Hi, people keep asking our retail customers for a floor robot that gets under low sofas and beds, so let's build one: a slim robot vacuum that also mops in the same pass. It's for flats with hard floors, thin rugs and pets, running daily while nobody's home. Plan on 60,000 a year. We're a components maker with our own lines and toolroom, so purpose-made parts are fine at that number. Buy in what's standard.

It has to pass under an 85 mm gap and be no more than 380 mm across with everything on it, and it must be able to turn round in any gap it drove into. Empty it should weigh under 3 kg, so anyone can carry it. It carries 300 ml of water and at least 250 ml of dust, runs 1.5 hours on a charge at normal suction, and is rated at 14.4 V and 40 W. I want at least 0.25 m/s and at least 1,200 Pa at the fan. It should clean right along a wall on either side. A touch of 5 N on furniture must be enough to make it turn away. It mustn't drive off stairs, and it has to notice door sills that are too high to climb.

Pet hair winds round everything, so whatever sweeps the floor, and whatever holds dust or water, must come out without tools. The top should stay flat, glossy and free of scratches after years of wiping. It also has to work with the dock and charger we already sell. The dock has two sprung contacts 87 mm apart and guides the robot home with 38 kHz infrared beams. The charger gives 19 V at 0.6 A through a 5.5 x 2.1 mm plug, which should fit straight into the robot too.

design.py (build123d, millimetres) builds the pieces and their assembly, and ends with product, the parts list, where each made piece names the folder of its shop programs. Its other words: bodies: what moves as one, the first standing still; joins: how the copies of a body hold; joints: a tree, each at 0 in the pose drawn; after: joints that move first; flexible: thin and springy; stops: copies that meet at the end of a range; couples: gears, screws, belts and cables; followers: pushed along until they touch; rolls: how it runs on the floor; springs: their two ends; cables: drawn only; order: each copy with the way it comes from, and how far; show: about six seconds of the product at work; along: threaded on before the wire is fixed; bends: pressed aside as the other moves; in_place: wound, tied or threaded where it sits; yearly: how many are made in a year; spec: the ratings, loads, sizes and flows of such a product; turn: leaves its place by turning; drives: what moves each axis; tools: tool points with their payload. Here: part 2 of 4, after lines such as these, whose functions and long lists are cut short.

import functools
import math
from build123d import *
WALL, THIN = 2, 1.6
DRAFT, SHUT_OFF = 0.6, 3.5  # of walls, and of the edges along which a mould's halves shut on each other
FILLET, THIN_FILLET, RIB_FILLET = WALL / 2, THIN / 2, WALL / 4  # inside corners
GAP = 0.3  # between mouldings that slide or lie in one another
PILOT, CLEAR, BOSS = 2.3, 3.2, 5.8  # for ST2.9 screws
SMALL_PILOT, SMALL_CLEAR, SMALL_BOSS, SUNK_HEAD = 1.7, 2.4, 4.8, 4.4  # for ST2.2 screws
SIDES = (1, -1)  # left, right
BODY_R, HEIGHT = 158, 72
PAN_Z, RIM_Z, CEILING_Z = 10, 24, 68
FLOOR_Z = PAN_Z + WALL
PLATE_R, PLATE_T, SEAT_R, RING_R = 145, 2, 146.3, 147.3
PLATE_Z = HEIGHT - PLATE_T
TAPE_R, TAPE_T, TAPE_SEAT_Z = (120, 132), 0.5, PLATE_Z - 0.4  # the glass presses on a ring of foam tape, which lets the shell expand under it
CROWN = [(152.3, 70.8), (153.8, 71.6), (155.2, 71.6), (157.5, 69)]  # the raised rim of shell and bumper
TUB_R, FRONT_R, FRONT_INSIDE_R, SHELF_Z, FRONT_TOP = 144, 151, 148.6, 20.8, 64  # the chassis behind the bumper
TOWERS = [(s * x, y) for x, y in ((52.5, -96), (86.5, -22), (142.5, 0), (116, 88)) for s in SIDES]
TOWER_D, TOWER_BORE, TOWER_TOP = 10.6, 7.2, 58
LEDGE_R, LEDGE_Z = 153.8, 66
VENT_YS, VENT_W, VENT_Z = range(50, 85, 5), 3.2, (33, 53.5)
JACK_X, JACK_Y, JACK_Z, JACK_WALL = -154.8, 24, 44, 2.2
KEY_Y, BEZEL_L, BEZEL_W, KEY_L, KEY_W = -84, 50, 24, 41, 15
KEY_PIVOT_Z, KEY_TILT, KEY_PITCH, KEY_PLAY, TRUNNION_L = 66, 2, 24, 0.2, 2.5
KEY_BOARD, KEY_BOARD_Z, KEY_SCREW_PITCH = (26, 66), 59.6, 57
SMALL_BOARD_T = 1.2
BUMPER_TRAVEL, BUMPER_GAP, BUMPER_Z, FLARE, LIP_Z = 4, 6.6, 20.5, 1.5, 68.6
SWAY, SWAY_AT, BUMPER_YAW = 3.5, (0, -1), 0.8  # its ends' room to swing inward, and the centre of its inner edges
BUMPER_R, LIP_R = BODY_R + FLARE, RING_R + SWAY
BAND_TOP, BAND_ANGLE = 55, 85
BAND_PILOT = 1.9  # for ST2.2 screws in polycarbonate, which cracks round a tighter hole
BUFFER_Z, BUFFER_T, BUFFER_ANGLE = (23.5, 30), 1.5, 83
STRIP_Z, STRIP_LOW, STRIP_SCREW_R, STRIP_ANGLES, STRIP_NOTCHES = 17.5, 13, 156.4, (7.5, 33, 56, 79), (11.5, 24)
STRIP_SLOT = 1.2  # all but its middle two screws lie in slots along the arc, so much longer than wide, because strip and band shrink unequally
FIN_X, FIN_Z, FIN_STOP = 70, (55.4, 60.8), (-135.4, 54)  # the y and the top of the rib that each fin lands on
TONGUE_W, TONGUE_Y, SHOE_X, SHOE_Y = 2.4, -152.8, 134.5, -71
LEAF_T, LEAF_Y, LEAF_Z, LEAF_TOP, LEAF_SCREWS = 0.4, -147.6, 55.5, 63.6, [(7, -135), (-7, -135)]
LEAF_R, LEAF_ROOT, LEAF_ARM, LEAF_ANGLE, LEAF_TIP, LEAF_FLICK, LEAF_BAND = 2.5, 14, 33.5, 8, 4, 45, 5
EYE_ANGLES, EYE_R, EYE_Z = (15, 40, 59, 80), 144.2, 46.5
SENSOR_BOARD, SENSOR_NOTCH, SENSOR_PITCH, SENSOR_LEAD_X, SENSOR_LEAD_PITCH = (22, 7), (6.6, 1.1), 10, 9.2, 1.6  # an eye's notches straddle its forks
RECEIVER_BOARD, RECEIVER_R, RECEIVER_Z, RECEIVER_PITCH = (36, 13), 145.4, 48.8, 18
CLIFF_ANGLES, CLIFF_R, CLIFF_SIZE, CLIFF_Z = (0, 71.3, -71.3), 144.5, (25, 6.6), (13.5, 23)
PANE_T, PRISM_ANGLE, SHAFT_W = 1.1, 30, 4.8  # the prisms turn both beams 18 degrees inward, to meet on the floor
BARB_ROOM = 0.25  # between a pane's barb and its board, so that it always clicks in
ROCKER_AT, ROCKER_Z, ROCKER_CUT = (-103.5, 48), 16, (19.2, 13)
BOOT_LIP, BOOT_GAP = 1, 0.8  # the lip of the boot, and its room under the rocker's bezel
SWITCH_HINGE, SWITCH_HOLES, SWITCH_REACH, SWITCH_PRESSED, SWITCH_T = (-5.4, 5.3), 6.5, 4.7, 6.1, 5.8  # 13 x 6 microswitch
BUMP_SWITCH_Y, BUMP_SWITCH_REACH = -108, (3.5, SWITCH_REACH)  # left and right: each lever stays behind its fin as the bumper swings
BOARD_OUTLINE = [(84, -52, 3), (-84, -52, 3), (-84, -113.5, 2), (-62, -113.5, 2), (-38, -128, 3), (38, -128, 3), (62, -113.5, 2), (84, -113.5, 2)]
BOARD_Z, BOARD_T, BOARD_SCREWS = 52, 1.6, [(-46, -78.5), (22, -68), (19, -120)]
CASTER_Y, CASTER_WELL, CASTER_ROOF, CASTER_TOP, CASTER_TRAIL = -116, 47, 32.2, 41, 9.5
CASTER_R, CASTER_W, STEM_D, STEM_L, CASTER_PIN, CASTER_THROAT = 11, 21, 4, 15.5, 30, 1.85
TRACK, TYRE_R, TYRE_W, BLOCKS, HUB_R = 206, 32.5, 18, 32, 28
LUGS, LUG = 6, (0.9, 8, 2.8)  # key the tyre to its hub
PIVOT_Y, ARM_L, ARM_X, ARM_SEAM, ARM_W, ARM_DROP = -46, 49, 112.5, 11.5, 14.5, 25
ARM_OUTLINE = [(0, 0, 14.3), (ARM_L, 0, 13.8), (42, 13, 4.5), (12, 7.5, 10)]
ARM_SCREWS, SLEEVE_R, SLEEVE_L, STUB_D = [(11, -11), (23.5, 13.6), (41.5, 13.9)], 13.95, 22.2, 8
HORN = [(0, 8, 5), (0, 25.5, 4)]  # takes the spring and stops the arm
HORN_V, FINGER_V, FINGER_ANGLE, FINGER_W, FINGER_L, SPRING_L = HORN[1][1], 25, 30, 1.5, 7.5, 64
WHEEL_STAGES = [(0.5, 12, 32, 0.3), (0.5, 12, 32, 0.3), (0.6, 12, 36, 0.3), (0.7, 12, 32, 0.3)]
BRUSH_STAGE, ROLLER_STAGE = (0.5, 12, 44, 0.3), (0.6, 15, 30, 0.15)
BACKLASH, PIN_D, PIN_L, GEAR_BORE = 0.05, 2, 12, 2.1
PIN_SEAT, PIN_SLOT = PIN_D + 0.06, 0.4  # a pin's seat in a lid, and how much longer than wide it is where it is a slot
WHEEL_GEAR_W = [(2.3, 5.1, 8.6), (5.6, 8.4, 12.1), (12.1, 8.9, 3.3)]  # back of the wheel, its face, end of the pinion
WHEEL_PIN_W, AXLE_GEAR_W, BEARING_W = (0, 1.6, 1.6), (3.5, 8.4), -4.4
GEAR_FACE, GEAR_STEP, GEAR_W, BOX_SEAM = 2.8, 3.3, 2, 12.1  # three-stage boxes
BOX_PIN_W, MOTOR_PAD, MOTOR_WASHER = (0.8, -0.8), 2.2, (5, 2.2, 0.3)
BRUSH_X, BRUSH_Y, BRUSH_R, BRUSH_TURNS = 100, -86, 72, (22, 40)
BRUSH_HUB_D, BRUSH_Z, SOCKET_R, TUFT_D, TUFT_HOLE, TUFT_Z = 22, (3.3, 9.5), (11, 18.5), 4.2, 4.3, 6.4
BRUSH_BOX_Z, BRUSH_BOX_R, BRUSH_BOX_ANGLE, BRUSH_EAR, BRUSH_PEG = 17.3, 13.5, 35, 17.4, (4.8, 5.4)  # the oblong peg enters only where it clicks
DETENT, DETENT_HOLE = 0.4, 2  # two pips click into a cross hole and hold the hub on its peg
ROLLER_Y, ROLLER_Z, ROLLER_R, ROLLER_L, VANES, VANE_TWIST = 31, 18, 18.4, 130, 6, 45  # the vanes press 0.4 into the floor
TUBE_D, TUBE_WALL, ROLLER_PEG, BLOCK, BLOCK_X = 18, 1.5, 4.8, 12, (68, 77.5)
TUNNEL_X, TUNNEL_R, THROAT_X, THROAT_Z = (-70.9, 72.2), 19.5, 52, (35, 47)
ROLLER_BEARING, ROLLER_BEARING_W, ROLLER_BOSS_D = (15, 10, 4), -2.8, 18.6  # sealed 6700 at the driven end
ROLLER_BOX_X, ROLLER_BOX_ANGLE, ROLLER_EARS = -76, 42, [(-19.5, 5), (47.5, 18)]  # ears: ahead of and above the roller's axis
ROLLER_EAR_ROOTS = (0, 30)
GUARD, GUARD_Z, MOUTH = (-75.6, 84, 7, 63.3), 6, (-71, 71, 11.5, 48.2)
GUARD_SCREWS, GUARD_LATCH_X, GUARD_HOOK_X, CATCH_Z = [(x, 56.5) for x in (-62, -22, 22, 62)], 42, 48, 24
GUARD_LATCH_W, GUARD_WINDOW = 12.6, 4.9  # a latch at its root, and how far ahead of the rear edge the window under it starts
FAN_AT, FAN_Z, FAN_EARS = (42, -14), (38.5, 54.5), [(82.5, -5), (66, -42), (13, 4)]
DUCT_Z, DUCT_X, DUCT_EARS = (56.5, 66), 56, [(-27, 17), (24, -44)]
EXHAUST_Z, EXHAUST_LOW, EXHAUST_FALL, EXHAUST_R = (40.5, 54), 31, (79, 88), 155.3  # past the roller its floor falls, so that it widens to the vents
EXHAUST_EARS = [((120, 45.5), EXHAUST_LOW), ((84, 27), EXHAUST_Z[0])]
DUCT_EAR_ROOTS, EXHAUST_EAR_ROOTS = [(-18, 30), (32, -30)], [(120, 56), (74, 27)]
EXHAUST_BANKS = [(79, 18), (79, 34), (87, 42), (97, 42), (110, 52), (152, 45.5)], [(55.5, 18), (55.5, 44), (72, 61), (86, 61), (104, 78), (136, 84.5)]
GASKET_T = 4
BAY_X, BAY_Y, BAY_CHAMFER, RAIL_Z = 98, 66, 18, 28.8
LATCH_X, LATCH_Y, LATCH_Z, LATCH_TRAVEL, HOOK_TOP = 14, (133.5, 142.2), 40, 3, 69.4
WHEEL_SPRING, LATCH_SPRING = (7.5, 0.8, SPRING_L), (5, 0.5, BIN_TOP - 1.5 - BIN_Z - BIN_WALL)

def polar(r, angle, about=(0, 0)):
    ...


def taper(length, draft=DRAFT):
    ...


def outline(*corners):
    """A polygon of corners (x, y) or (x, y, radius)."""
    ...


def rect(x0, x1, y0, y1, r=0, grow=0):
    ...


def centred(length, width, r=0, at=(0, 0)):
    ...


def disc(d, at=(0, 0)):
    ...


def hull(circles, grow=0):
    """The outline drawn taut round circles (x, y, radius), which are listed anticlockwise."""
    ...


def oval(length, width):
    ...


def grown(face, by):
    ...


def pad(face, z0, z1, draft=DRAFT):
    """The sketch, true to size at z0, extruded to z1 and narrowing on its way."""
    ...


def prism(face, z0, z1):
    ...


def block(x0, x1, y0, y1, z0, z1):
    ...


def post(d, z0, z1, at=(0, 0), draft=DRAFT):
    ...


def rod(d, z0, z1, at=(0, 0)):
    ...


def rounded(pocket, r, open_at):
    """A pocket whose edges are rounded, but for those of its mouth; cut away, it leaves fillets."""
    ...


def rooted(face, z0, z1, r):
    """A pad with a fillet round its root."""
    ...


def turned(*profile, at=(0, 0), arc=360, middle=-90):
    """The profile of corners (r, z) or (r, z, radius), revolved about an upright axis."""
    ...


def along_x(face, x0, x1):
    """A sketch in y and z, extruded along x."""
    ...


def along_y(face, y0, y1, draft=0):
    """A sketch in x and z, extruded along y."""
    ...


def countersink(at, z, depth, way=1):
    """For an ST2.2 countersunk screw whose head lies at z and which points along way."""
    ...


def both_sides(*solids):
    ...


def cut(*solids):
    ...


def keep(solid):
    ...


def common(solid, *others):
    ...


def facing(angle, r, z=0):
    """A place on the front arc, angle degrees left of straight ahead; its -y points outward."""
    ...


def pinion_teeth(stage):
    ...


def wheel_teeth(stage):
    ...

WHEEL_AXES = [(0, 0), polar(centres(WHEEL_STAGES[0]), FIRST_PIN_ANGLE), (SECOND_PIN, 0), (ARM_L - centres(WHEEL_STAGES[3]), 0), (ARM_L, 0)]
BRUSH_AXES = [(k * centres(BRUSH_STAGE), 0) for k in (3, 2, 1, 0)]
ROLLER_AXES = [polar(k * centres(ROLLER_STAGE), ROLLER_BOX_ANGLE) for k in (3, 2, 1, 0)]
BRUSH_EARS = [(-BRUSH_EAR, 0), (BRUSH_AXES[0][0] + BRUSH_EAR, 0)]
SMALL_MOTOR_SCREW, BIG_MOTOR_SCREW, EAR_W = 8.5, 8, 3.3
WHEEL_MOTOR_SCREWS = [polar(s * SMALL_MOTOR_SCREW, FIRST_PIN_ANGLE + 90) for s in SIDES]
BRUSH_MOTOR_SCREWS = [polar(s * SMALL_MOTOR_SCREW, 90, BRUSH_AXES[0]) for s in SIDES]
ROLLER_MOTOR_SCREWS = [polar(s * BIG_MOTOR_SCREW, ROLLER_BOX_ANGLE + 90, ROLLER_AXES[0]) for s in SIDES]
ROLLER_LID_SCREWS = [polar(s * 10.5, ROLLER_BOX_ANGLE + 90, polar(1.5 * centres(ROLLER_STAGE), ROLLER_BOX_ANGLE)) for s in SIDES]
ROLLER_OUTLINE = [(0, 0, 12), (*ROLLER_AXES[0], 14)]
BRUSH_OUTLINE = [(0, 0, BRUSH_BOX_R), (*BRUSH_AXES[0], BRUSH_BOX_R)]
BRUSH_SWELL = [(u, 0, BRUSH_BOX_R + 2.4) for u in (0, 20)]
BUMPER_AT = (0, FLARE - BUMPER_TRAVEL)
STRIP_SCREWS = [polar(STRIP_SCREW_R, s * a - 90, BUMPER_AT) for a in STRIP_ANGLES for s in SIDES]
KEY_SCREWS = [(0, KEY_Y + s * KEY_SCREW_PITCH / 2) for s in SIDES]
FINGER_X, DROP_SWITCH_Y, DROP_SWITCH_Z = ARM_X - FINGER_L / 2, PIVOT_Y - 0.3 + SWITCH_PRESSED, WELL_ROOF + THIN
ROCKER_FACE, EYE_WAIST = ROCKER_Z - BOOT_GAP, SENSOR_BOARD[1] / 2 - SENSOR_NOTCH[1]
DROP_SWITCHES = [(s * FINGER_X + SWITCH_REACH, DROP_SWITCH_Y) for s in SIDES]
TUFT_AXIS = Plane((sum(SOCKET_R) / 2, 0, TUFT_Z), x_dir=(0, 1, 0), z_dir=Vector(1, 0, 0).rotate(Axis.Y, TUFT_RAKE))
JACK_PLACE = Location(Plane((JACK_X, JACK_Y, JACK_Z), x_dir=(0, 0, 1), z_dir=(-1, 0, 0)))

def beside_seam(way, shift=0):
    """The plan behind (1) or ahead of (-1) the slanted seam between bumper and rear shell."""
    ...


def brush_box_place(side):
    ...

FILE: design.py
def make_cliff_window():
    """A pane with a prism on its back, and an arm that clicks over the end of the sensor board."""
    end, top, foot = SENSOR_BOARD[0] / 2, CLIFF_Z[1] + SMALL_BOARD_T - CLIFF_Z[0] + BARB_ROOM, SENSOR_PITCH / 2 + 2.2
    ridge = (foot - 4.4, PANE_T + 4.4 * math.tan(math.radians(PRISM_ANGLE)))
    side = outline((ridge[0] - 0.2, PANE_T - 0.5), (end + 1.2, PANE_T - 0.5), (end + 1.1, top + 2), (end + 0.2, top + 2), (end - 0.8, top + 0.3), (end - 0.8, top), (end + 0.1, top),
                   (end + 0.1, PANE_T), (foot, PANE_T), ridge)
    with BuildPart() as pane:
        add([along_y(rect(0.6, CLIFF_SIZE[0] / 2, 0, PANE_T), 0.3 - CLIFF_SIZE[1] / 2, CLIFF_SIZE[1] / 2 - 0.3), along_y(side, 0.2 - SHAFT_W / 2, SHAFT_W / 2 - 0.2)])
    return pane.part


def make_switch_boot():
    with BuildPart() as boot:
        add(pad(centred(23.2, 17.2, 2), -BOOT_LIP, 5.4))
        fillet(boot.faces().sort_by(Axis.Z)[-1].edges(), 1.2)
        cut(prism(centred(21, 15, 1), 0, 4.6), prism(centred(ROCKER_CUT[0] - 0.2, ROCKER_CUT[1] - 0.2), -BOOT_LIP, 0))
    return boot.part


# Top shell and keys

def vent_slots():
    """True to size inside the skirt, and widening outward."""
    inside = lambda y: math.sqrt((BODY_R - 3) ** 2 - (y + VENT_W / 2) ** 2)
    return [pad(rect(y - VENT_W / 2, y + VENT_W / 2, *VENT_Z, 1.2), inside(y), BODY_R, -1).moved(Location(Plane.YZ)) for y in VENT_YS]


def bin_opening():
    return pad(rect(-BAY_X - 0.9, BAY_X + 0.9, 100, 200), RIM_Z - 1, CEILING_Z)


def jack_hole():
    return [rod(8.2, -4, 1).moved(JACK_PLACE), rod(11, 0, 4).moved(JACK_PLACE)]


@functools.cache
def make_top_shell():
    seat = [(0, CEILING_Z), (0, PLATE_Z), (SEAT_R, PLATE_Z), (SEAT_R, CROWN[0][1])]
    inside_r = CROWN[-1][0] - WALL
    with BuildPart() as shell:
        # Rear half with the skirt, closed by its slanted ends
        add(turned((0, RIM_Z), *seat[1:], *CROWN, (BODY_R, RIM_Z)))
        keep(pad(beside_seam(1), LEDGE_Z, RIM_Z) + pad(beside_seam(1), LEDGE_Z, HEIGHT))
        cut(common(turned((0, RIM_Z), (BODY_R - WALL, RIM_Z), (inside_r, CEILING_Z, FILLET), (0, CEILING_Z)), pad(beside_seam(1, 2.3), RIM_Z, HEIGHT)), post(2 * FRONT_R - 2.4, RIM_Z, FRONT_TOP),
            post(2 * (SEAT_R - GAP), RIM_Z, CEILING_Z))
        # Front half with the ledge on which the bumper slides
        add(common(turned(*seat, (RING_R, CROWN[0][1]), (RING_R + 0.1, LEDGE_Z, RIB_FILLET), (LEDGE_R, LEDGE_Z), (LEDGE_R, FRONT_TOP), (SEAT_R - 1.1, FRONT_TOP), (SEAT_R - 1.2, CEILING_Z, FILLET)), prism(beside_seam(-1, 1), 0, HEIGHT)))
        # Two cheeks hold the bumper's tongue, and two lugs are its front stops; a hit on one side swings it about the far lug
        add(both_sides(block(TONGUE_W / 2 + 0.2, TONGUE_W / 2 + 2.2, 0.2 - LEDGE_R, -RING_R, LEDGE_Z - 1, LIP_Z - 0.4),
                       common(block(SHOE_X - 2.5, SHOE_X + 3, SHOE_Y - WALL, SHOE_Y - 0.05, LEDGE_Z - 1, LIP_Z - 0.4), rod(2 * LEDGE_R - 0.2, 0, HEIGHT))))
        add([pad(rect(-0.9, 0.9, -3, 2), CEILING_Z + 1, EYE_Z + EYE_WAIST + 0.1).moved(facing(s * a, EYE_R)) for a in EYE_ANGLES for s in SIDES])  # keep the eyes in their forks
        add([post(BOSS + 0.4, CEILING_Z + 1, TOWER_TOP, at) for at in TOWERS] + [post(SMALL_BOSS + 0.2, CEILING_Z + 1, KEY_BOARD_Z + SMALL_BOARD_T, at) for at in KEY_SCREWS])
        add([post(3, CEILING_Z + 1, DROP_SWITCH_Z + SWITCH_T + 0.2, (x, y - 2)) for x, y in DROP_SWITCHES])  # keep the wheel-drop switches on their pegs
        add(common(pad(rect(-BODY_R, JACK_X + JACK_WALL + taper(CEILING_Z + 1 - JACK_Z - 5), JACK_Y - 6, JACK_Y + 6), CEILING_Z + 1, JACK_Z - 7), rod(2 * inside_r + WALL, 0, HEIGHT)))  # flat for the socket's nut
        cut(*(post(PILOT, TOWER_TOP, CEILING_Z, at) for at in TOWERS), *(post(SMALL_PILOT, KEY_BOARD_Z + SMALL_BOARD_T, CEILING_Z, at) for at in KEY_SCREWS),
            prism(oval(BEZEL_L - 2.8, BEZEL_W - 2.8), CEILING_Z - 1, HEIGHT).moved(Pos(Y=KEY_Y)),
            *both_sides(block(FIN_X - 2.2, FIN_X + 2.2, -145, -129, FRONT_TOP - 1, LEDGE_Z + 1)),
            bin_opening(),
            block(-8, 8, LATCH_Y[1] - 4.4, LATCH_Y[1] + 0.05, CEILING_Z - 1, PLATE_Z))  # the bin latch's catch, under the glass
        cut(*vent_slots(), *jack_hole())
        # Recess for the glass's tape
        cut(turned((TAPE_R[0] - GAP, TAPE_SEAT_Z), (TAPE_R[1] + GAP, TAPE_SEAT_Z), (TAPE_R[1] + WALL, PLATE_Z), (TAPE_R[0] - WALL, PLATE_Z)))
    return shell.part


def make_top_plate():
    with BuildPart() as glass:
        with BuildSketch():
            Circle(PLATE_R)
            with Locations((0, KEY_Y)):
                SlotOverall(BEZEL_L - 2.4, BEZEL_W - 2.4, rotation=90, mode=Mode.SUBTRACT)
        extrude(amount=PLATE_T)
        chamfer(glass.faces().sort_by(Axis.Z)[-1].outer_wire().edges(), 0.7)
    return glass.part


def make_glass_tape():
    return ring(2 * TAPE_R[1], 2 * TAPE_R[0], TAPE_T)


def make_bezel():
    """Its spigot passes through the glass into the shell, and so lines the two up."""
    with BuildPart() as bezel:
        add(prism(oval(BEZEL_L, BEZEL_W), 0, 1.3))
        fillet(bezel.faces().sort_by(Axis.Z)[-1].edges(), 1.1)
        add(pad(oval(BEZEL_L - 3, BEZEL_W - 3), 0, -PLATE_T - 1.5))
        cut(pad(oval(KEY_L + 3.3, KEY_W + 3.3), 2, -PLATE_T - 2, -1))
        chamfer(bezel.faces().sort_by(Axis.Z)[0].edges(), 0.35)
        chamfer(bezel.faces().sort_by(Axis.Z)[-1].inner_wires()[0].edges(), 0.5)
    return bezel.part


def make_light_guide():
    board = KEY_BOARD_Z + SMALL_BOARD_T
    with BuildPart() as guide:
        add([pad(oval(KEY_L + 3.2, KEY_W + 3.2), CEILING_Z, HEIGHT + 0.7), prism(oval(BEZEL_L + 0.6, BEZEL_W + 0.6), KEY_PIVOT_Z - 0.8, CEILING_Z)])
        add([post(2.8, KEY_PIVOT_Z, board, (s * (KEY_W / 2 + 1.9), t * 8)) for s in SIDES for t in SIDES])  # legs that stand on the key board
        cut(pad(oval(KEY_L + 0.7, KEY_W + 0.7), KEY_PIVOT_Z - 1, HEIGHT + 1), along_x(hull([(0, KEY_PIVOT_Z, 1.05), (0, KEY_PIVOT_Z - 3, 1.1)]), -KEY_W, KEY_W))
    return guide.part


def make_key_cap():
    top, board = HEIGHT + 0.8, KEY_BOARD_Z + SMALL_BOARD_T
    with BuildPart() as cap:
        add(pad(oval(KEY_L, KEY_W), KEY_PIVOT_Z, top))
        fillet(cap.faces().sort_by(Axis.Z)[-1].edges(), 0.5)
        cut(rounded(pad(oval(KEY_L - 2.4, KEY_W - 2.4), KEY_PIVOT_Z, top - THIN), THIN_FILLET, KEY_PIVOT_Z))
        add([post(2.6, top - 1, board + 5 + KEY_PLAY, (0, s * KEY_PITCH / 2)) for s in SIDES] + [post(2.2, top - 1, board + 0.05)])  # plungers and pivot foot
        add(both_sides(along_x(disc(2, (0, KEY_PIVOT_Z)), KEY_W / 2 - 1, KEY_W / 2 + TRUNNION_L)))
    return cap.part


def make_key_board():
    with BuildPart() as board:
        with BuildSketch():
            RectangleRounded(*KEY_BOARD, 3)
            with GridLocations(0, KEY_SCREW_PITCH, 1, 2):
                Circle(SMALL_CLEAR / 2, mode=Mode.SUBTRACT)
        extrude(amount=SMALL_BOARD_T)
    return board.part


def make_sensor_board():
    with BuildPart() as board:
        with BuildSketch():
            RectangleRounded(*SENSOR_BOARD, 0.8)
            with GridLocations(0, SENSOR_BOARD[1], 1, 2):
                RectangleRounded(SENSOR_NOTCH[0], 2 * SENSOR_NOTCH[1], 0.5, mode=Mode.SUBTRACT)
        extrude(amount=SMALL_BOARD_T)
    return board.part


def make_receiver_board():
    with BuildPart() as board:
        with BuildSketch():
            RectangleRounded(*RECEIVER_BOARD, 0.8)
        extrude(amount=SMALL_BOARD_T)
    return board.part


def make_main_board():
    with BuildPart() as board:
        with BuildSketch():
            add(outline(*BOARD_OUTLINE))
            with Locations(*BOARD_SCREWS):
                Circle(CLEAR / 2, mode=Mode.SUBTRACT)
            with Locations(*TOWERS[:2]):
                Circle(TOWER_D / 2, mode=Mode.SUBTRACT)
        extrude(amount=BOARD_T)
    return board.part


# Bumper

def bumper_r(z):
    return BUMPER_R - (BODY_R - CROWN[-1][0]) * (z - BUMPER_Z) / (CROWN[-1][1] - BUMPER_Z)


def band_window(grow=0):
    """The room of the window band, with rounded upper corners."""
    with BuildPart() as window:
        add(turned((BUMPER_R - 7, BUMPER_Z - 1), (BUMPER_R + 3, BUMPER_Z - 1), (BUMPER_R + 3, BAND_TOP + grow), (BUMPER_R - 7, BAND_TOP + grow), at=BUMPER_AT, arc=2 * BAND_ANGLE - 10))
        end = outline((-16, BUMPER_Z - 1), (grow + 0.4, BUMPER_Z - 1), (grow, BAND_TOP + grow, 4), (-16, BAND_TOP + grow))
        add(both_sides(along_y(end, 7, -3).moved(Pos(*BUMPER_AT) * facing(BAND_ANGLE, BUMPER_R))))
    return window.part


def over_fins():
    """The room inside the bumper's lip, down to its fins."""
    return post(2 * LIP_R + taper(HEIGHT - LIP_Z, SHUT_OFF) * 2 - 0.1, HEIGHT, FIN_Z[1], SWAY_AT, SHUT_OFF)


@functools.cache
def make_bumper():
    inside = [(RING_R, CROWN[0][1]), (RING_R, LIP_Z), (bumper_r(LIP_Z) - WALL, LIP_Z, FILLET), (BUMPER_R - WALL, BUMPER_Z)]
    tip, heel, heel_z = BUMP_SWITCH_Y - SWITCH_PRESSED - BUMPER_TRAVEL, FIN_STOP[0] - BUMPER_TRAVEL, FIN_STOP[1] - 2.5
    within = rod(2 * BUMPER_R - 3, 0, HEIGHT, BUMPER_AT)
    with BuildPart() as bumper:
        add(turned(*inside, (BUMPER_R, BUMPER_Z), *((r + FLARE, z) for r, z in CROWN[::-1]), at=BUMPER_AT, arc=190))
        keep(pad(beside_seam(-1, -BUMPER_GAP - 0.4), HEIGHT, STRIP_Z))
        cut(band_window())
        # A tongue and two shoes ride on the ledge; nothing else guides it, so it is free to yaw
        add([common(rib, within) for rib in (block(-TONGUE_W / 2, TONGUE_W / 2, -170, -RING_R, LEDGE_Z + 0.1, LIP_Z + 1),
                                             *both_sides(block(SHOE_X - 5, 150, SHOE_Y, SHOE_Y + THIN, LEDGE_Z + 0.1, LIP_Z + 1)))])
        cut(post(2 * LIP_R + 0.1, LEDGE_Z, HEIGHT, SWAY_AT))
        # Fins reach in to the two switches; their heels land on the chassis, which also locates the switches' board
        side = outline((-150, LIP_Z + 1), (-130, LIP_Z + 1), (-130, FIN_Z[1]), (tip, FIN_Z[1] - 1.5), (tip - 0.05, FIN_Z[0]),
                       (heel + 0.05, FIN_Z[0]), (heel, heel_z), (heel - 2.2, heel_z), (heel - 3, FIN_Z[0]), (-150, FIN_Z[0]))
        fin = common(along_x(side, FIN_X - 2, FIN_X + 2), pad(rect(FIN_X - 1, FIN_X + 1, -160, -100), LIP_Z + 1, heel_z), within)
        add(both_sides(fin - over_fins()))
    return bumper.part


@functools.cache
def make_window_band():
    with BuildPart() as band:
        add(turned((BUMPER_R - 2.4, BUMPER_Z), (BUMPER_R, BUMPER_Z), (bumper_r(BAND_TOP), BAND_TOP), (bumper_r(BAND_TOP) - 1.65, BAND_TOP), at=BUMPER_AT, arc=180))
        keep(band_window())
        add([post(SMALL_BOSS - 0.1, BUMPER_Z, BUMPER_Z + 7.5, at) for at in STRIP_SCREWS])
        cut(*(post(BAND_PILOT, BUMPER_Z, BUMPER_Z + 8, at) for at in STRIP_SCREWS))
    return band.part


def make_rubber_strip():
    low, high = BUFFER_Z
    with BuildPart() as strip:
        add(turned((bumper_r(low), low), (BUMPER_R + BUFFER_T, low + 0.6, 1.5), (BUMPER_R + BUFFER_T, high - 1, 1.5), (bumper_r(high), high), at=BUMPER_AT, arc=2 * BUFFER_ANGLE))
    return strip.part


def cliff_reliefs(grow):
    return [rect(-18.5, 18.5, -8.6, 10, 3, grow).moved(Pos(Y=-1.5) * facing(a, CLIFF_R)) for a in CLIFF_ANGLES]


def strip_reliefs(grow):
    """The room that the lower strip leaves round the tub, the cliff sensors and the brush gears."""
    gears = [hull(BRUSH_SWELL, 4.6 + grow).moved(Pos(Z=-BRUSH_BOX_Z) * brush_box_place(s)) for s in SIDES]
    return [post(2 * (TUB_R + SWAY + grow), BUMPER_Z, 5, SWAY_AT, -DRAFT), *(pad(plan, BUMPER_Z, 5, -DRAFT) for plan in cliff_reliefs(grow) + gears)]


def above_strip(lift):
    """All that lies above the lower strip's sloping face, raised by lift."""
    return turned((0, STRIP_LOW + lift), (TUB_R + 2, STRIP_LOW + lift), (BUMPER_R - 0.7, STRIP_Z + lift), (BUMPER_R - 0.05, STRIP_Z + lift + 0.8), (BUMPER_R, BUMPER_Z + 2 * lift), (0, BUMPER_Z + 2 * lift), at=BUMPER_AT)


def make_lower_strip():
    """It reaches below the cliff sensors, so that a sill too high to climb meets the bumper first."""
    holes, slots = STRIP_SCREWS[:2], [Pos(*BUMPER_AT) * facing(s * a, STRIP_SCREW_R) * Rot(Z=90) for a in STRIP_ANGLES[1:] for s in SIDES]
    boss, head, shank = (oval(d + STRIP_SLOT, d) for d in (SMALL_BOSS, SUNK_HEAD, SMALL_CLEAR))
    seat = STRIP_Z + 0.1
    sunk_slot = [prism(head, 5, seat), pad(head, seat, seat + (SUNK_HEAD - SMALL_CLEAR) / 2, 45), prism(shank, seat, BUMPER_Z + 1)]
    with BuildPart() as strip:
        add(above_strip(0))
        add([pad(rim, BUMPER_Z, STRIP_LOW) for rim in cliff_reliefs(THIN)])
        keep(pad(beside_seam(-1, -BUMPER_GAP - 0.9), BUMPER_Z, 5))
        with BuildPart(mode=Mode.PRIVATE) as hollow:
            add(common(above_strip(WALL), post(2 * (BUMPER_R - 2.4), BUMPER_Z, 5, BUMPER_AT), pad(beside_seam(-1, -BUMPER_GAP - 2.9), BUMPER_Z, 5)))
            cut(*strip_reliefs(1.3), *(post(SMALL_BOSS, BUMPER_Z, 5, at, -DRAFT) for at in holes), *(pad(boss, BUMPER_Z, 5, -DRAFT).moved(place) for place in slots))
        cut(hollow.part, *strip_reliefs(0))
        cut(block(-0.25, 0.25, -BUMPER_R - 1.5, -BUMPER_R + 3, 5, STRIP_Z + 1) - above_strip(0.3),  # seam
            *(block(-2, 2, -WALL, 0, 5, STRIP_LOW + 0.9).moved(Pos(*SWAY_AT) * facing(s * a, TUB_R + SWAY - 1)) for a in STRIP_NOTCHES for s in SIDES))
        cut(*(countersink(at, STRIP_Z, 4) for at in holes), *(rod(SUNK_HEAD, 5, STRIP_Z - 1, at) for at in holes), *(s.moved(place) for place in slots for s in sunk_slot))
    return strip.part

def leaf_line(offset):
    """The left half of the bumper spring seen from above: its rear face (0) or its front face (LEAF_T)."""
    lean, flick = math.radians(LEAF_ANGLE), math.radians(LEAF_FLICK)
    knee = (LEAF_ROOT - offset * math.tan(lean / 2), LEAF_Y - offset)
    elbow = polar(LEAF_ARM + offset * (math.tan(flick / 2) - math.tan(lean / 2)), -LEAF_ANGLE, knee)
    return [(*knee, LEAF_R + LEAF_T - offset), (*elbow, LEAF_R + offset), polar(LEAF_TIP + offset * math.tan(flick / 2), LEAF_FLICK - LEAF_ANGLE, elbow)]


def make_bumper_spring():
    foot, half = LEAF_SCREWS[0][1] + 4.5, LEAF_SCREWS[0][0] + 4.5
    side = outline((foot, LEAF_Z), (LEAF_Y - LEAF_T, LEAF_Z, LEAF_R + LEAF_T), (LEAF_Y - LEAF_T, LEAF_TOP), (LEAF_Y, LEAF_TOP), (LEAF_Y, LEAF_Z + LEAF_T, LEAF_R), (foot, LEAF_Z + LEAF_T))
    with BuildPart() as leaf:
        add(along_x(side, -half, half))
        add(both_sides(prism(outline((0, LEAF_Y), *leaf_line(0), *leaf_line(LEAF_T)[::-1], (0, LEAF_Y - LEAF_T)), LEAF_TOP - LEAF_BAND, LEAF_TOP)))
        cut(*(rod(SMALL_CLEAR, LEAF_Z - 1, LEAF_Z + 1, at) for at in LEAF_SCREWS))
    return leaf.part


# Drive wheels

def sided(piece, side):
    """The left arm's piece, or its mirror image for the right arm."""
    with BuildPart() as handed:
        add(piece if side > 0 else mirror(piece, Plane.XZ, mode=Mode.PRIVATE))
    return handed.part


def finger_plan(grow=0):
    return hull([(0, 12, 2), (0, FINGER_V - 1.5, 1.5)], grow).moved(Rot(Z=FINGER_ANGLE))


@functools.cache
def make_left_arm_case():
    axle, pins = WHEEL_AXES[4], WHEEL_AXES[1:4]
    seats = [min(w) - 0.2 for w in WHEEL_GEAR_W]
    with BuildPart() as case:
        add([pad(hull(ARM_OUTLINE), ARM_SEAM, 0), post(2 * SLEEVE_R, 0, -SLEEVE_L), rooted(disc(19.6, axle), 0, BEARING_W - 1.5, THIN_FILLET)])
        add(pad(finger_plan(), FINGER_W, -FINGER_L))  # works the wheel-drop switch
        cut(rounded(pad(hull(ARM_OUTLINE, -THIN), ARM_SEAM, THIN), THIN_FILLET, ARM_SEAM), rounded(post(25.1, -SLEEVE_L, 0), THIN_FILLET, -SLEEVE_L))
        add([post(4.4, 1, w, at) for at, w in zip(pins, seats)] + [post(SMALL_BOSS, 1, ARM_SEAM, at) for at in ARM_SCREWS])
        cut(rod(6.1, -1, 2), *(rod(2.2, -1, 2, at) for at in WHEEL_MOTOR_SCREWS), *(post(SMALL_PILOT, ARM_SEAM, 3, at) for at in ARM_SCREWS),
            *(rod(PIN_D - 0.03, w, ARM_SEAM, at) for at, w in zip(pins, WHEEL_PIN_W)),
            turned((0, 2), (8.4, 2), (8.4, THIN), (8.01, THIN - 0.5), (8.01 - taper(5.2), BEARING_W), (7, BEARING_W), (7, -7), (0, -7), at=axle))  # seat of the 688 bearing
    return case.part


@functools.cache
def make_left_arm_lid():
    """The third pin, which bears most, has a round seat; the other two have slots that point at it, and take up the scatter of case and lid."""
    inside, (*slotted, third) = ARM_W - THIN, WHEEL_AXES[1:4]
    slot = hull([(s * PIN_SLOT / 2, 0, PIN_SEAT / 2) for s in SIDES])
    seats = [slot.moved(Location(at, math.degrees(math.atan2(third[1] - at[1], third[0] - at[0])))) for at in slotted] + [disc(PIN_SEAT, third)]
    with BuildPart() as lid:
        add([prism(hull(ARM_OUTLINE), ARM_SEAM, ARM_W), prism(hull(HORN), ARM_SEAM, ARM_W), rod(STUB_D, ARM_W, ARM_W + 2.4)])
        add(prism(hull(ARM_OUTLINE, -THIN - 0.1), ARM_SEAM - 1, ARM_SEAM))  # dust lip
        cut(prism(hull(ARM_OUTLINE, -THIN - 1.1), ARM_SEAM - 1, inside), *(rod(SMALL_BOSS + 0.3, ARM_SEAM - 1, ARM_SEAM, at) for at in ARM_SCREWS))
        add([rod(SMALL_BOSS, ARM_SEAM, inside + 0.5, at) for at in ARM_SCREWS] + [post(7.6, inside + 0.5, AXLE_GEAR_W[1] + 0.2, WHEEL_AXES[4])]
            + [post(4.4, inside + 0.5, max(w) + 0.2, at) for at, w in zip(WHEEL_AXES[1:4], WHEEL_GEAR_W)])
        cut(*(prism(seat, 5, w + PIN_L) for seat, w in zip(seats, WHEEL_PIN_W)), rod(5.2, 5, inside, WHEEL_AXES[4]), rod(4, inside, ARM_W + 0.6),
            rod(2.6, ARM_SEAM, ARM_W, (0, HORN_V)), *(countersink(at, ARM_W, 4, -1) for at in ARM_SCREWS))
    return lid.part


def make_right_arm_case():
    return sided(make_left_arm_case(), -1)


def make_right_arm_lid():
    return sided(make_left_arm_lid(), -1)


def cluster(driven, driving, back, face, end):
    """A wheel from back to face, with the next stage's pinion on it."""
    with BuildPart() as gear:
        add([prism(wheel_teeth(driven), back, face), prism(pinion_teeth(driving), face, end)])
        cut(rod(GEAR_BORE, back, end))
    return gear.part


def make_first_gear():
    return cluster(*WHEEL_STAGES[0:2], *WHEEL_GEAR_W[0])


def make_second_gear():
    return cluster(*WHEEL_STAGES[1:3], *WHEEL_GEAR_W[1])


def make_third_gear():
    return cluster(*WHEEL_STAGES[2:4], *WHEEL_GEAR_W[2])


def hexagon(across):
    return outline(*(polar(across / math.sqrt(3), 60 * k) for k in range(6)))


def make_axle_gear():
    low, high = AXLE_GEAR_W
    with BuildPart() as gear:
        add([prism(wheel_teeth(WHEEL_STAGES[3]), low, high), rod(10, BEARING_W + 5, low), rod(8.02, BEARING_W + 0.1, BEARING_W + 5),
             pad(hexagon(6.6), BEARING_W + 0.1, 2.5 - TYRE_W + 2), post(5, high, ARM_W - THIN - 0.6)])
        cut(turned((3.8, high), (4, low + 2.4), (7.8, low + 2.4), (8, high)), post(PILOT, 2.5 - TYRE_W + 2, 1), post(PILOT + 0.1, ARM_W - THIN, 1))
    return gear.part


def motor_pinion(stage, shaft):
    with BuildPart() as pinion:
        add(prism(pinion_teeth(stage), 0, GEAR_STEP + 0.2))
        cut(turned((0, 0), (shaft / 2 + 0.3, 0), (shaft / 2 - 0.03, 0.33), (shaft / 2 - 0.03, 4), (0, 4)))
    return pinion.part


def make_motor_pinion():
    return motor_pinion(BRUSH_STAGE, 2)


def tyre_lugs(w):
    height, length, width = LUG
    return [block(HUB_R - 1, HUB_R + height, -length / 2, length / 2, w - width / 2, w + width / 2).moved(Rot(Z=360 / LUGS * (k + 0.5))) for k in range(LUGS)]


def make_wheel_hub():
    inboard, web, middle, seat = -TYRE_W, WALL - TYRE_W, TRACK / 2 - ARM_X, 2.5 - TYRE_W + 2
    with BuildPart() as hub:
        add([turned((0, inboard), (HUB_R - 0.7, inboard), (HUB_R - 0.1, inboard + 0.6), (HUB_R, middle), (HUB_R - 0.1, -1), (0, -1)), *tyre_lugs(middle)])
        cut(rounded(post(2 * (HUB_R - 1.8), -1, web), FILLET, -1))
        add(turned((0, inboard + 1), (7, inboard + 1), (7, web), (5.6, web, FILLET), (5.3, BEARING_W), (0, BEARING_W)))
        with PolarLocations(0, 6):
            add(rooted(rect(5, HUB_R - 1.5, -0.7, 0.7), web, inboard + 9, RIB_FILLET))
        cut(pad(hexagon(6.7), BEARING_W, seat), rod(6.6, inboard, seat - WALL), rod(CLEAR, inboard, seat))
    return hub.part


def make_tyre():
    pitch, rib, root = 360 / BLOCKS, 1.2, TYRE_R - 1.9
    tread = outline(*(polar(r, k * pitch + a * pitch) for k in range(BLOCKS) for r, a in ((root, -0.33), (TYRE_R, -0.25), (TYRE_R, 0.25), (root, 0.33))))
    with BuildPart() as tyre:
        add([prism(tread, rib, TYRE_W / 2), prism(tread, -TYRE_W / 2, -rib).moved(Rot(Z=pitch / 2)), rod(2 * TYRE_R - 1.4, -rib, rib)])
        cut(rod(2 * HUB_R - 1, -TYRE_W, TYRE_W), *tyre_lugs(0))
    return tyre.part


def coil(outer, wire, length):
    """The room that a coil spring takes."""
    with BuildPart() as spring:
        with BuildSketch():
            Circle(outer / 2)
            Circle(outer / 2 - wire, mode=Mode.SUBTRACT)
        extrude(amount=length)
    return spring.part


def make_wheel_spring():
    return coil(*WHEEL_SPRING)


# Caster

def make_caster_body():
    half, roof, low = CASTER_W / 2 + 0.5, 2 * CASTER_R + 1.2, 5
    pocket = lambda grow, more=0: pad(rect(-half - grow, half + grow, CASTER_TRAIL - CASTER_R - 1 - grow, 30, 3 + grow), low - 1, roof + grow + more)
    dome = lambda inset: turned((0, low + inset), (21.2 - inset, low + inset, 11 - inset), (21.5 - inset, roof + WALL), (0, roof + WALL))
    with BuildPart() as body:
        add([pocket(1.8), *both_sides(pad(rect(half, CASTER_PIN / 2 + 2, CASTER_TRAIL - 2.8, CASTER_TRAIL + 2.8), low, CASTER_R + 3))])
        keep(dome(0.9))
        add([dome(0) - dome(1.8), common(rooted(disc(8), roof + 1.8, CASTER_ROOF, FILLET), pocket(1.8, 10))])
        cut(rounded(pocket(0), FILLET, low - 1), rod(STEM_D - 0.08, roof + 1.8, CASTER_ROOF))
        # The pin clicks into two slots; three grooves run over the dome
        lip = CASTER_THROAT / 2
        slot = outline((-1.4, 0), (-lip, CASTER_R - 0.8), (-lip, CASTER_R), (lip, CASTER_R), (lip, CASTER_R - 0.8), (1.4, 0)).moved(Pos(CASTER_TRAIL))
        cut(along_x(slot, -CASTER_PIN / 2 - 0.2, CASTER_PIN / 2 + 0.2), along_x(disc(PIN_D, (CASTER_TRAIL, CASTER_R)), -CASTER_PIN / 2 - 0.2, CASTER_PIN / 2 + 0.2))
        cut(*(block(x - 0.6, x + 0.6, -19, -4, 0, 16) - dome(0.3) for x in (-8, 0, 8)))
    return body.part


def make_caster_roller():
    half, bore = CASTER_W / 2, GEAR_BORE / 2
    with BuildPart() as roller:
        with BuildSketch(Plane.XZ):
            with BuildLine():
                ThreePointArc((CASTER_R - 2.2, -half), (CASTER_R, 0), (CASTER_R - 2.2, half))
                Polyline((CASTER_R - 2.2, half), (CASTER_R - 4, half), (CASTER_R - 4.1, 4), (3.1, 4), (2.9, half), (bore + taper(half), half), (bore, 0), (bore + taper(half), -half),
                         (2.9, -half), (3.1, 1.5), (CASTER_R - 3.6, 1.5), (CASTER_R - 3.4, -half), (CASTER_R - 2.2, -half))
            make_face()
        revolve()
    return roller.part


def stem_profile():
    return [(0, 1.8), (3.2, 1.8), (3.5, 1.5), (3.5, 0), (STEM_D / 2, 0), (STEM_D / 2, 0.4 - STEM_L), (STEM_D / 2 - 0.4, -STEM_L), (0, -STEM_L)]


def make_caster_stem():
    """Its end is knurled where it grips in the caster's body."""
    with BuildPart() as stem:
        add(turned(*stem_profile()))
    return stem.part


# The three-stage gearboxes of side brushes and roller

BOX_GEAR_W = [GEAR_W + k * GEAR_STEP for k in (2, 1)]  # the face of each cluster's wheel toward its pinion


def box_cluster(stage):
    return cluster(stage, stage, GEAR_FACE, 0, -GEAR_STEP)


def box_case(circles, axes):
    with BuildPart() as case:
        add(pad(hull(circles), BOX_SEAM, 0))
        cut(rounded(pad(hull(circles, -THIN), BOX_SEAM, THIN), THIN_FILLET, BOX_SEAM))
        add([post(4.4, 1, w - GEAR_STEP - 0.2, at) for at, w in zip(axes[1:3], BOX_GEAR_W)])
        for at, w in zip(axes[1:3], BOX_PIN_W):
            if w < 0:
                add(post(4.4, 0, w - 1, at))
            cut(rod(PIN_D - 0.03, w, BOX_SEAM, at))
    return case.part


def box_lid(circles, axes, stub):
    with BuildPart() as lid:
        add([prism(hull(circles), BOX_SEAM, BOX_SEAM + THIN), prism(hull(circles, -THIN - 0.1), BOX_SEAM - 0.6, BOX_SEAM)])
        cut(prism(hull(circles, -THIN - 1.1), BOX_SEAM - 1, BOX_SEAM))
        add([post(4.4, BOX_SEAM + 0.5, w + GEAR_FACE + 0.2, at) for at, w in zip(axes[1:3], BOX_GEAR_W)] + [post(stub + 3.2, BOX_SEAM + 0.5, BOX_GEAR_W[0] + 0.2)])
        cut(*(rod(PIN_SEAT, 5, w + PIN_L, at) for at, w in zip(axes[1:3], BOX_PIN_W)), rod(stub + 0.2, 5, BOX_SEAM))
    return lid.part


def brush_ears(w0, w1):
    return [prism(hull([(*at, 3.6), (at[0] + s * 5, 0, 4.5)]), w0, w1) - prism(hull(BRUSH_OUTLINE, -1), w0, w1) for at, s in zip(BRUSH_EARS, SIDES)]


def make_brush_case():
    with BuildPart() as case:
        add([box_case(BRUSH_OUTLINE, BRUSH_AXES), *brush_ears(BOX_SEAM - WALL, BOX_SEAM), post(10.6, 0, FLOOR_Z + 0.2 - BRUSH_BOX_Z), rod(10.6, 1, GEAR_W - 0.1)])
        cut(post(7.25, GEAR_W, -10), *(rod(CLEAR, 0, BOX_SEAM, at) for at in BRUSH_EARS))
    return case.part


def make_brush_lid():
    with BuildPart() as lid:
        add([box_lid(BRUSH_OUTLINE, BRUSH_AXES, 4.4), *brush_ears(BOX_SEAM, BOX_SEAM + THIN)])
        cut(rod(6.1, 5, 15, BRUSH_AXES[0]), *(rod(2.2, 5, 15, at) for at in BRUSH_MOTOR_SCREWS), *(rod(4.6, 5, BOX_SEAM, at) for at in BRUSH_MOTOR_SCREWS), *(rod(CLEAR, 5, 15, at) for at in BRUSH_EARS))
    return lid.part


def make_brush_cluster():
    return box_cluster(BRUSH_STAGE)


def make_brush_gear():
    shoulder = BRUSH_Z[1] + 1 - BRUSH_BOX_Z
    with BuildPart() as gear:
        add([prism(wheel_teeth(BRUSH_STAGE), GEAR_W, GEAR_W + GEAR_FACE), post(7.1, GEAR_W, shoulder), post(4.5, GEAR_W + GEAR_FACE, BOX_SEAM - 0.2),
             pad(grown(centred(*BRUSH_PEG, 0.6), -0.05), shoulder, shoulder - 5)])
        root = Plane((BRUSH_PEG[0] / 2 - 0.15, 0, TUFT_Z + 0.05 - BRUSH_BOX_Z), z_dir=(1, 0, 0))
        add(both_sides(Solid.make_cone(DETENT_HOLE / 2 - 0.1, DETENT_HOLE / 2 - 0.15 - DETENT, DETENT + 0.1, root)))
        cut(post(2.4, shoulder - 5, GEAR_W + GEAR_FACE), post(2.3, BOX_SEAM, GEAR_W + GEAR_FACE), pad(centred(1.3, 10), shoulder - 5, shoulder + 2.5))  # the slit lets the peg's halves spring
    return gear.part


def make_brush_hub(drilled=True):
    low, high = BRUSH_Z
    with BuildPart() as hub:
        add(turned((0, low), (BRUSH_HUB_D / 2 - 0.1, low, 2.5), (BRUSH_HUB_D / 2, high), (0, high)))
        with BuildPart(mode=Mode.PRIVATE) as socket:
            for r, half, under, over, corner in ((7, 4.8, 3.05, 3.05, 2), (SOCKET_R[1], 3.1, 3.8, 2.6, 2.4)):
                with BuildSketch(Plane.YZ.offset(r)):
                    with Locations((0, TUFT_Z)):
                        add(outline((-half, 0), (0.15 - half, -under, corner), (half - 0.15, -under, corner), (half, 0), (half - 0.15, over, corner), (0.15 - half, over, corner)))
            loft()
        with PolarLocations(0, 3):
            add(socket.part)
        cut(post(BRUSH_HUB_D - 3.6, high, low + 1.9))
        add(post(9.6, low + 1, high + 1))
        cut(pad(centred(*BRUSH_PEG, 0.5), high + 1, low + 1.6))  # deep enough to clear the gate's scar on the peg
        if drilled:
            cut(along_x(disc(DETENT_HOLE, (0, TUFT_Z)), -6, SOCKET_R[0] + 1))
        with PolarLocations(0, 3):  # a trough that takes the glue, and a hole in its end
            trough = prism(hull([(0, 0, TUFT_HOLE / 2 + 0.03), (0, 5, TUFT_HOLE / 2 + 0.09)]), -7, 4).moved(Location(TUFT_AXIS))
            cut(common(trough, block(SOCKET_R[0], SOCKET_R[1] - WALL, -4, 4, 0, 12)))
            if drilled:
                cut(rod(TUFT_HOLE, 0, 5).moved(Location(TUFT_AXIS)))
    return hub.part


def make_bristle_tuft():
    roots = [(0, 0), *(polar(0.85, 60 * k) for k in range(6)), *(polar(1.66, 30 * k + 15) for k in range(12))]
    with BuildPart() as tuft:
        add(rod(TUFT_D, -3.4, 4.3).moved(Location(TUFT_AXIS)))
        for y, z in roots:
            path = Edge.make_tangent_arc(TUFT_AXIS.from_local_coords((y, z, 3.8)), TUFT_AXIS.z_dir, (BRUSH_R, 3.2 * y + 0.7 * z, 0.9 + 0.35 * z))
            add(Solid.sweep(Face(Wire.make_circle(0.32, Plane(path @ 0, z_dir=path % 0))), path))
    return tuft.part


def ring(outer, inner, thickness):
    with BuildPart() as washer:
        with BuildSketch():
            Circle(outer / 2)
            Circle(inner / 2, mode=Mode.SUBTRACT)
        extrude(amount=thickness)
    return washer.part


def make_felt_washer():
    return ring(15, 7, 1.5)


# Roller

def make_roller_case():
    with BuildPart() as case:
        add(box_case(ROLLER_OUTLINE, ROLLER_AXES))
        room = pad(hull(ROLLER_OUTLINE, -1), BOX_SEAM, 0)
        for (u, v), root, s in zip(ROLLER_EARS, ROLLER_EAR_ROOTS, SIDES):  # ears with open slots
            lug = common(along_y(outline((root, 0), (u - s * 4.3, 0), (u - s * 4.4, 4), (u - s * 0.4, 8), (root, 8)), v - 1, v + 3), pad(rect(-40, 70, v - 0.03, v + WALL + 0.03), 8, 0))
            add(lug - room - block(u - CLEAR / 2, u + CLEAR / 2, v - 1, v + 3, -1, EAR_W + CLEAR / 2))
        add([post(SMALL_BOSS - 0.2, 1, BOX_SEAM, at) for at in ROLLER_LID_SCREWS] + [rod(5.4, 1, MOTOR_PAD, at) for at in ROLLER_MOTOR_SCREWS])
        outer, _, width = ROLLER_BEARING
        add([post(ROLLER_BOSS_D, 0, ROLLER_BEARING_W), rod(ROLLER_BOSS_D, 1, GEAR_W - 0.1)])
        cut(rod(outer - 0.03, ROLLER_BEARING_W, ROLLER_BEARING_W + width), rod(outer - 1.4, -1, 3), rod(10.1, -1, 3, ROLLER_AXES[0]), *(rod(2.8, -1, 3, at) for at in ROLLER_MOTOR_SCREWS), *(post(SMALL_PILOT, BOX_SEAM, 3, at) for at in ROLLER_LID_SCREWS))
    return case.part


def make_roller_lid():
    with BuildPart() as lid:
        add(box_lid(ROLLER_OUTLINE, ROLLER_AXES, 6))
        cut(*(rod(SMALL_BOSS + 0.2, 5, BOX_SEAM, at) for at in ROLLER_LID_SCREWS), *(countersink(at, BOX_SEAM + THIN, 3, -1) for at in ROLLER_LID_SCREWS), rod(7, 5, BOX_SEAM + 0.4, ROLLER_AXES[0]))  # clears the shaft, and the pinion's gate scar
    return lid.part


def make_roller_pinion():
    return motor_pinion(ROLLER_STAGE, 2.3)


def make_roller_cluster():
    return box_cluster(ROLLER_STAGE)


def make_roller_gear():
    _, bore, width = ROLLER_BEARING
    with BuildPart() as gear:
        add([prism(wheel_teeth(ROLLER_STAGE), GEAR_W, GEAR_W + GEAR_FACE), rod(bore + 0.02, ROLLER_BEARING_W, GEAR_W), rod(bore + 1.4, ROLLER_BEARING_W + width, GEAR_W),
             post(6.1, GEAR_W + GEAR_FACE, BOX_SEAM - 0.7)])  # the stub ends short of the lid, clear of its gate's scar
        cut(pad(centred(ROLLER_PEG + 0.2, ROLLER_PEG + 0.2, 0.5), ROLLER_BEARING_W, 3.7), post(2.6, BOX_SEAM, GEAR_W + GEAR_FACE + 0.4))
    return gear.part


def make_roller_tube():
    return ring(TUBE_D, TUBE_D - 2 * TUBE_WALL, ROLLER_L)


@functools.cache
def make_roller_vanes():
    core = TUBE_D / 2 + 1.4
    blade = outline((core - 0.7, -1.2), (ROLLER_R, -0.5), (ROLLER_R, 0.5), (core - 0.7, 1.2))
    with BuildPart() as sleeve:
        add(rod(2 * core, 0, ROLLER_L))
        halves = [Solid.make_loft([blade.outer_wire().moved(Location((0, 0, ROLLER_L / 2 + s * t * (ROLLER_L / 2 - 0.5)), VANE_TWIST * (t - 0.5))) for t in (0, 0.25, 0.5, 0.75, 1)]) for s in SIDES]
        with PolarLocations(0, VANES):
            add(halves[0].fuse(halves[1]))
        cut(rod(TUBE_D, 0, ROLLER_L))
    return sleeve.part


def roller_plug(flange):
    """A spigot that is cemented into the tube, and a flange against hair; z runs outward."""
    bore = TUBE_D / 2 - TUBE_WALL
    return turned((4.5, 0), (bore - 1.7, 0), (bore - 1.6, -8), (bore - 0.4, -8), (bore - 0.1, -7.4), (bore - 0.02, 0), (13, 0), (12.9, flange), (11.5, flange), (11.4, WALL), (0, WALL), (0, 0))


def make_drive_plug():
    shoulder = ROLLER_BEARING_W - ROLLER_BOX_X - ROLLER_L / 2 - 0.2
    with BuildPart() as plug:
        add([roller_plug(5), post(8.4, 1, shoulder), pad(centred(ROLLER_PEG, ROLLER_PEG, 0.5), shoulder, shoulder + 3.6)])
        cut(turned((0, -1), (2.3, -1), (2.2, shoulder - WALL), (1, shoulder - WALL), (1, 20), (0, 20)))
    return plug.part


def make_idle_plug(drilled=True):
    end = BLOCK_X[0] - ROLLER_L / 2 - 0.2
    with BuildPart() as plug:
        add([roller_plug(end), post(6.4, 1, -10.5), rod(6.4, 1, end)])
        cut(rod(3, -8, end) if drilled else post(2.4, end, -8))
    return plug.part


def make_roller_pin():
    """The grooves swell its inner half."""
    with BuildPart() as pin:
        add([dowel(3, 18), rod(3.08, 0.5, 9)])
    return pin.part


def make_bearing_block():
    length = BLOCK_X[1] - BLOCK_X[0]
    with BuildPart() as holder:
        add(pad(centred(BLOCK, BLOCK, 3), 0, length))
        cut(turned((0, 0), (3.4, 0), (2.97, 0.4), (2.97, 6), (2, 6), (2, length - 1.2), (0, length - 1.2)))  # takes a 3 x 6 x 6 bush
    return holder.part


def make_roller_guard():
    x0, x1, front, rear = GUARD
    top = GUARD_Z + WALL
    skid = outline((front, PAN_Z), (front, PAN_Z - 1.5), (front + 2, GUARD_Z), (rear - 2, GUARD_Z), (rear, GUARD_Z + 0.8), (rear, PAN_Z))
    with BuildPart() as guard:
        add(along_x(outline((front, PAN_Z), (front, PAN_Z - 1.5), (MOUTH[2] - 0.5, GUARD_Z), (rear - 3, GUARD_Z), (rear, GUARD_Z + 1.2), (rear, PAN_Z)), x0, x1))
        add([along_x(skid, x0, MOUTH[0] - 0.1), along_x(skid, MOUTH[1] + 0.1, x1)])
        cut(*both_sides(block(MOUTH[1] - 0.5, MOUTH[1] + 0.2, MOUTH[3] - 2, rear, 0, GUARD_Z + 0.3)))  # sets the skids off
        keep(pad(rect(*GUARD, 2), PAN_Z, 5))
        cut(pad(rect(x0 + 1.8, x1 - 1.8, MOUTH[2], rear - 1.8), PAN_Z, top), pad(rect(*MOUTH, 1), PAN_Z, 0),
            along_x(disc(ROLLER_BOSS_D + 2 * GAP, (ROLLER_Y, ROLLER_Z)), x0 - 1, x0 + 3),
            *both_sides(pad(rect(GUARD_LATCH_X - 13, GUARD_LATCH_X + 13, rear - GUARD_WINDOW, rear - 1.8), PAN_Z, 0, -1), block(GUARD_LATCH_X - 13, GUARD_LATCH_X + 13, rear - 2, rear, 0, GUARD_Z + 1)))
        # Two hooks in front, and two latches behind with finger tabs. Their tips lean in, to enter as the guard swings shut; their 45 degree backs let go at a pull of 15 N each
        latch = outline((rear - 1.8, PAN_Z), (rear, PAN_Z), (rear - 0.2, CATCH_Z - 0.25), (rear + 1, CATCH_Z + 0.95), (rear + 1, CATCH_Z + 1.3),
                        (rear - 2.4, CATCH_Z + 6.5), (rear - 3.5, CATCH_Z + 6.5), (rear - 1.95, CATCH_Z + 1))
        hook = outline((front, PAN_Z - 1), (front + 1.8, PAN_Z - 1), (front + 1.6, FLOOR_Z + 1.8), (front + 0.2, FLOOR_Z + 1.8), (front - 0.8, FLOOR_Z + 0.6), (front - 0.8, FLOOR_Z + 0.05), (front, FLOOR_Z + 0.05))
        add(both_sides(common(along_x(latch, 0, 80), pad(centred(GUARD_LATCH_W, 20, at=(GUARD_LATCH_X, rear)), top, 40, SHUT_OFF)), along_x(hook, GUARD_HOOK_X - 5, GUARD_HOOK_X + 5),
                       block(GUARD_LATCH_X - 7, GUARD_LATCH_X + 7, rear - 1.6, rear - 0.2, GUARD_Z, top)))
        # Ribs carry and lock the bearing block, and shut the notch at the driven end
        add([pad(rect(BLOCK_X[1] - 4.6, BLOCK_X[1] - 2.6, ROLLER_Y - 5, ROLLER_Y + 5), top - 1, ROLLER_Z - BLOCK / 2), pad(rect(BLOCK_X[1] + 0.1, BLOCK_X[1] + 1.9, ROLLER_Y - 5, ROLLER_Y + 5), top - 1, ROLLER_Z - 2),
             pad(rect(TUNNEL_X[0] - 1.8, TUNNEL_X[0] - 0.3, ROLLER_Y - 5.1, ROLLER_Y + 5.1), top - 1, ROLLER_Z - 4.7)])
        cut(*(countersink(at, GUARD_Z, 3) for at in GUARD_SCREWS))
    return guard.part


def make_scraper():
    top, edge = GUARD_Z + WALL, MOUTH[3]
    side = outline((GUARD[3] - 4, top), (GUARD[3] - 4, top + 1), (edge - 0.6, top + 1, 1), (edge - 3, 0.2), (edge - 2, 0), (edge - 0.05, top))
    with BuildPart() as lip:
        add(along_x(side, MOUTH[0] + 1.2, MOUTH[1] - 1.2))
        cut(*(rod(2.6, 0, 20, at) for at in GUARD_SCREWS))
    return lip.part


def make_clamp_bar():
    low, y = GUARD_Z + WALL + 0.85, GUARD_SCREWS[0][1]
    with BuildPart() as bar:
        add([prism(rect(-68, 68, y - 3.2, y + 3.2, 2), low, low + WALL), pad(rect(-62, 62, y - 0.7, y + 0.7), low + 1, low + 5), *(post(SMALL_BOSS + 0.2, low + 1, low + 7, at) for at in GUARD_SCREWS)])
        cut(*(post(SMALL_PILOT, low, low + 7, at) for at in GUARD_SCREWS))
    return bar.part


# Air ducts

def duct_plan(grow=0, open_end=0):
    """From the bin's port to the fan's inlet."""
    nose = hull([(*FAN_AT, 21 + grow), (DUCT_X + 1, 44, 6 + grow), (6 - DUCT_X, 57, 6 + grow)])
    with BuildSketch() as plan:
        add([nose, outline((-DUCT_X - grow, 57), (DUCT_X + grow, 40), (DUCT_X + grow, BAY_Y - 0.4 + open_end), (-DUCT_X - grow, BAY_Y - 0.4 + open_end))])
    return plan.face()


def ear_plan(at, toward, grow=0):
    return hull([(*at, 3.8), (*toward, 4.5)], grow)


def ear(at, toward, z):
    return prism(ear_plan(at, toward), z, z + THIN)


def make_suction_duct():
    low, high = DUCT_Z
    with BuildPart() as duct:
        add([pad(duct_plan(), high, low), *(ear(at, root, low) for at, root in zip(DUCT_EARS, DUCT_EAR_ROOTS))])
        cut(rounded(pad(duct_plan(-THIN, 3), high, low + THIN), THIN_FILLET, high), rod(28, low - 1, high, FAN_AT), *(rod(CLEAR, low, high, at) for at in DUCT_EARS))
    return duct.part


def make_suction_cover():
    with BuildPart() as cover:
        add([prism(duct_plan(), DUCT_Z[1], DUCT_Z[1] + THIN), prism(duct_plan(-THIN - 0.1), DUCT_Z[1] - 1, DUCT_Z[1])])
        cut(prism(duct_plan(-THIN - 1.3, 2), DUCT_Z[1] - 1, DUCT_Z[1]))
    return cover.part


def exhaust_plan(inset=0, open_ends=0):
    """Between the two banks, from the fan's outlet to the vents."""
    def bank(points, side):
        ways = [(Vector(b) - Vector(a)).normalized() for a, b in zip(points, points[1:])]
        mitres = [(a + b) / (1 + a.dot(b)) for a, b in zip(ways[:1] + ways, ways + ways[-1:])]
        moved = [Vector(p) + Vector(-m.Y, m.X) * side * inset for p, m in zip(points, mitres)]
        moved[0], moved[-1] = moved[0] - ways[0] * open_ends, moved[-1] + ways[-1] * open_ends
        return [(p.X, p.Y, 6 * (0 < k < len(points) - 1)) for k, p in enumerate(moved)]
    return outline(*bank(EXHAUST_BANKS[0], 1), *bank(EXHAUST_BANKS[1], -1)[::-1])


def above_exhaust_floor(lift, r=0):
    start, end = (x + 0.4 * lift for x in EXHAUST_FALL)
    return along_y(outline((50, EXHAUST_Z[0] + lift), (start, EXHAUST_Z[0] + lift, r), (end, EXHAUST_LOW + lift, r), (165, EXHAUST_LOW + lift), (165, 60), (50, 60)), 0, 100)


def make_exhaust_duct():
    top = EXHAUST_Z[1]
    with BuildPart() as duct:
        add(common(pad(exhaust_plan(), top, EXHAUST_LOW), above_exhaust_floor(0), post(2 * EXHAUST_R, top, EXHAUST_LOW)))
        add([ear(at, root, z) for (at, z), root in zip(EXHAUST_EARS, EXHAUST_EAR_ROOTS)])
        way = common(pad(exhaust_plan(THIN, 2), top, EXHAUST_LOW), above_exhaust_floor(THIN, 4))
        cut(rounded(way, THIN_FILLET, top), *(rod(CLEAR, z, top, at) for at, z in EXHAUST_EARS))
    return duct.part


def make_exhaust_cover():
    top = EXHAUST_Z[1]
    with BuildPart() as cover:
        add([prism(exhaust_plan(), top, top + THIN), prism(exhaust_plan(THIN + 0.1, -4), top - 1, top)])
        cut(prism(exhaust_plan(THIN + 1.3), top - 1, top))
        keep(rod(2 * EXHAUST_R, 0, HEIGHT))
    return cover.part


def make_fan_gasket():
    return ring(40, 28, 3)


def make_fan_washer():
    return ring(9.2, CLEAR, 1.2)


def make_port_gasket():
    """A narrow frame round each of the bin's two ports; its y runs up the bay's wall.

    The soft foam, 5 kPa when squeezed by a third, pushes on the bin with 10 N.
    """
    web, top = GASKET_T, CEILING_Z - 0.4
    lower, upper = (1 - THROAT_X, THROAT_X - 1, THROAT_Z[0] + 0.6, THROAT_Z[1] - 0.5), (2 - DUCT_X, DUCT_X - 2, DUCT_Z[0] + WALL, top - web)
    with BuildPart() as gasket:
        with BuildSketch():
            add([rect(lower[0] - web, lower[1] + web, lower[2] - web, upper[2], 3), rect(*upper, 1, web)])
            add([rect(*lower, 1), rect(*upper, 1), rect(*lower[:2], lower[3] + web, upper[2] - web, 1)], mode=Mode.SUBTRACT)
        extrude(amount=GASKET_T)
    return gasket.part
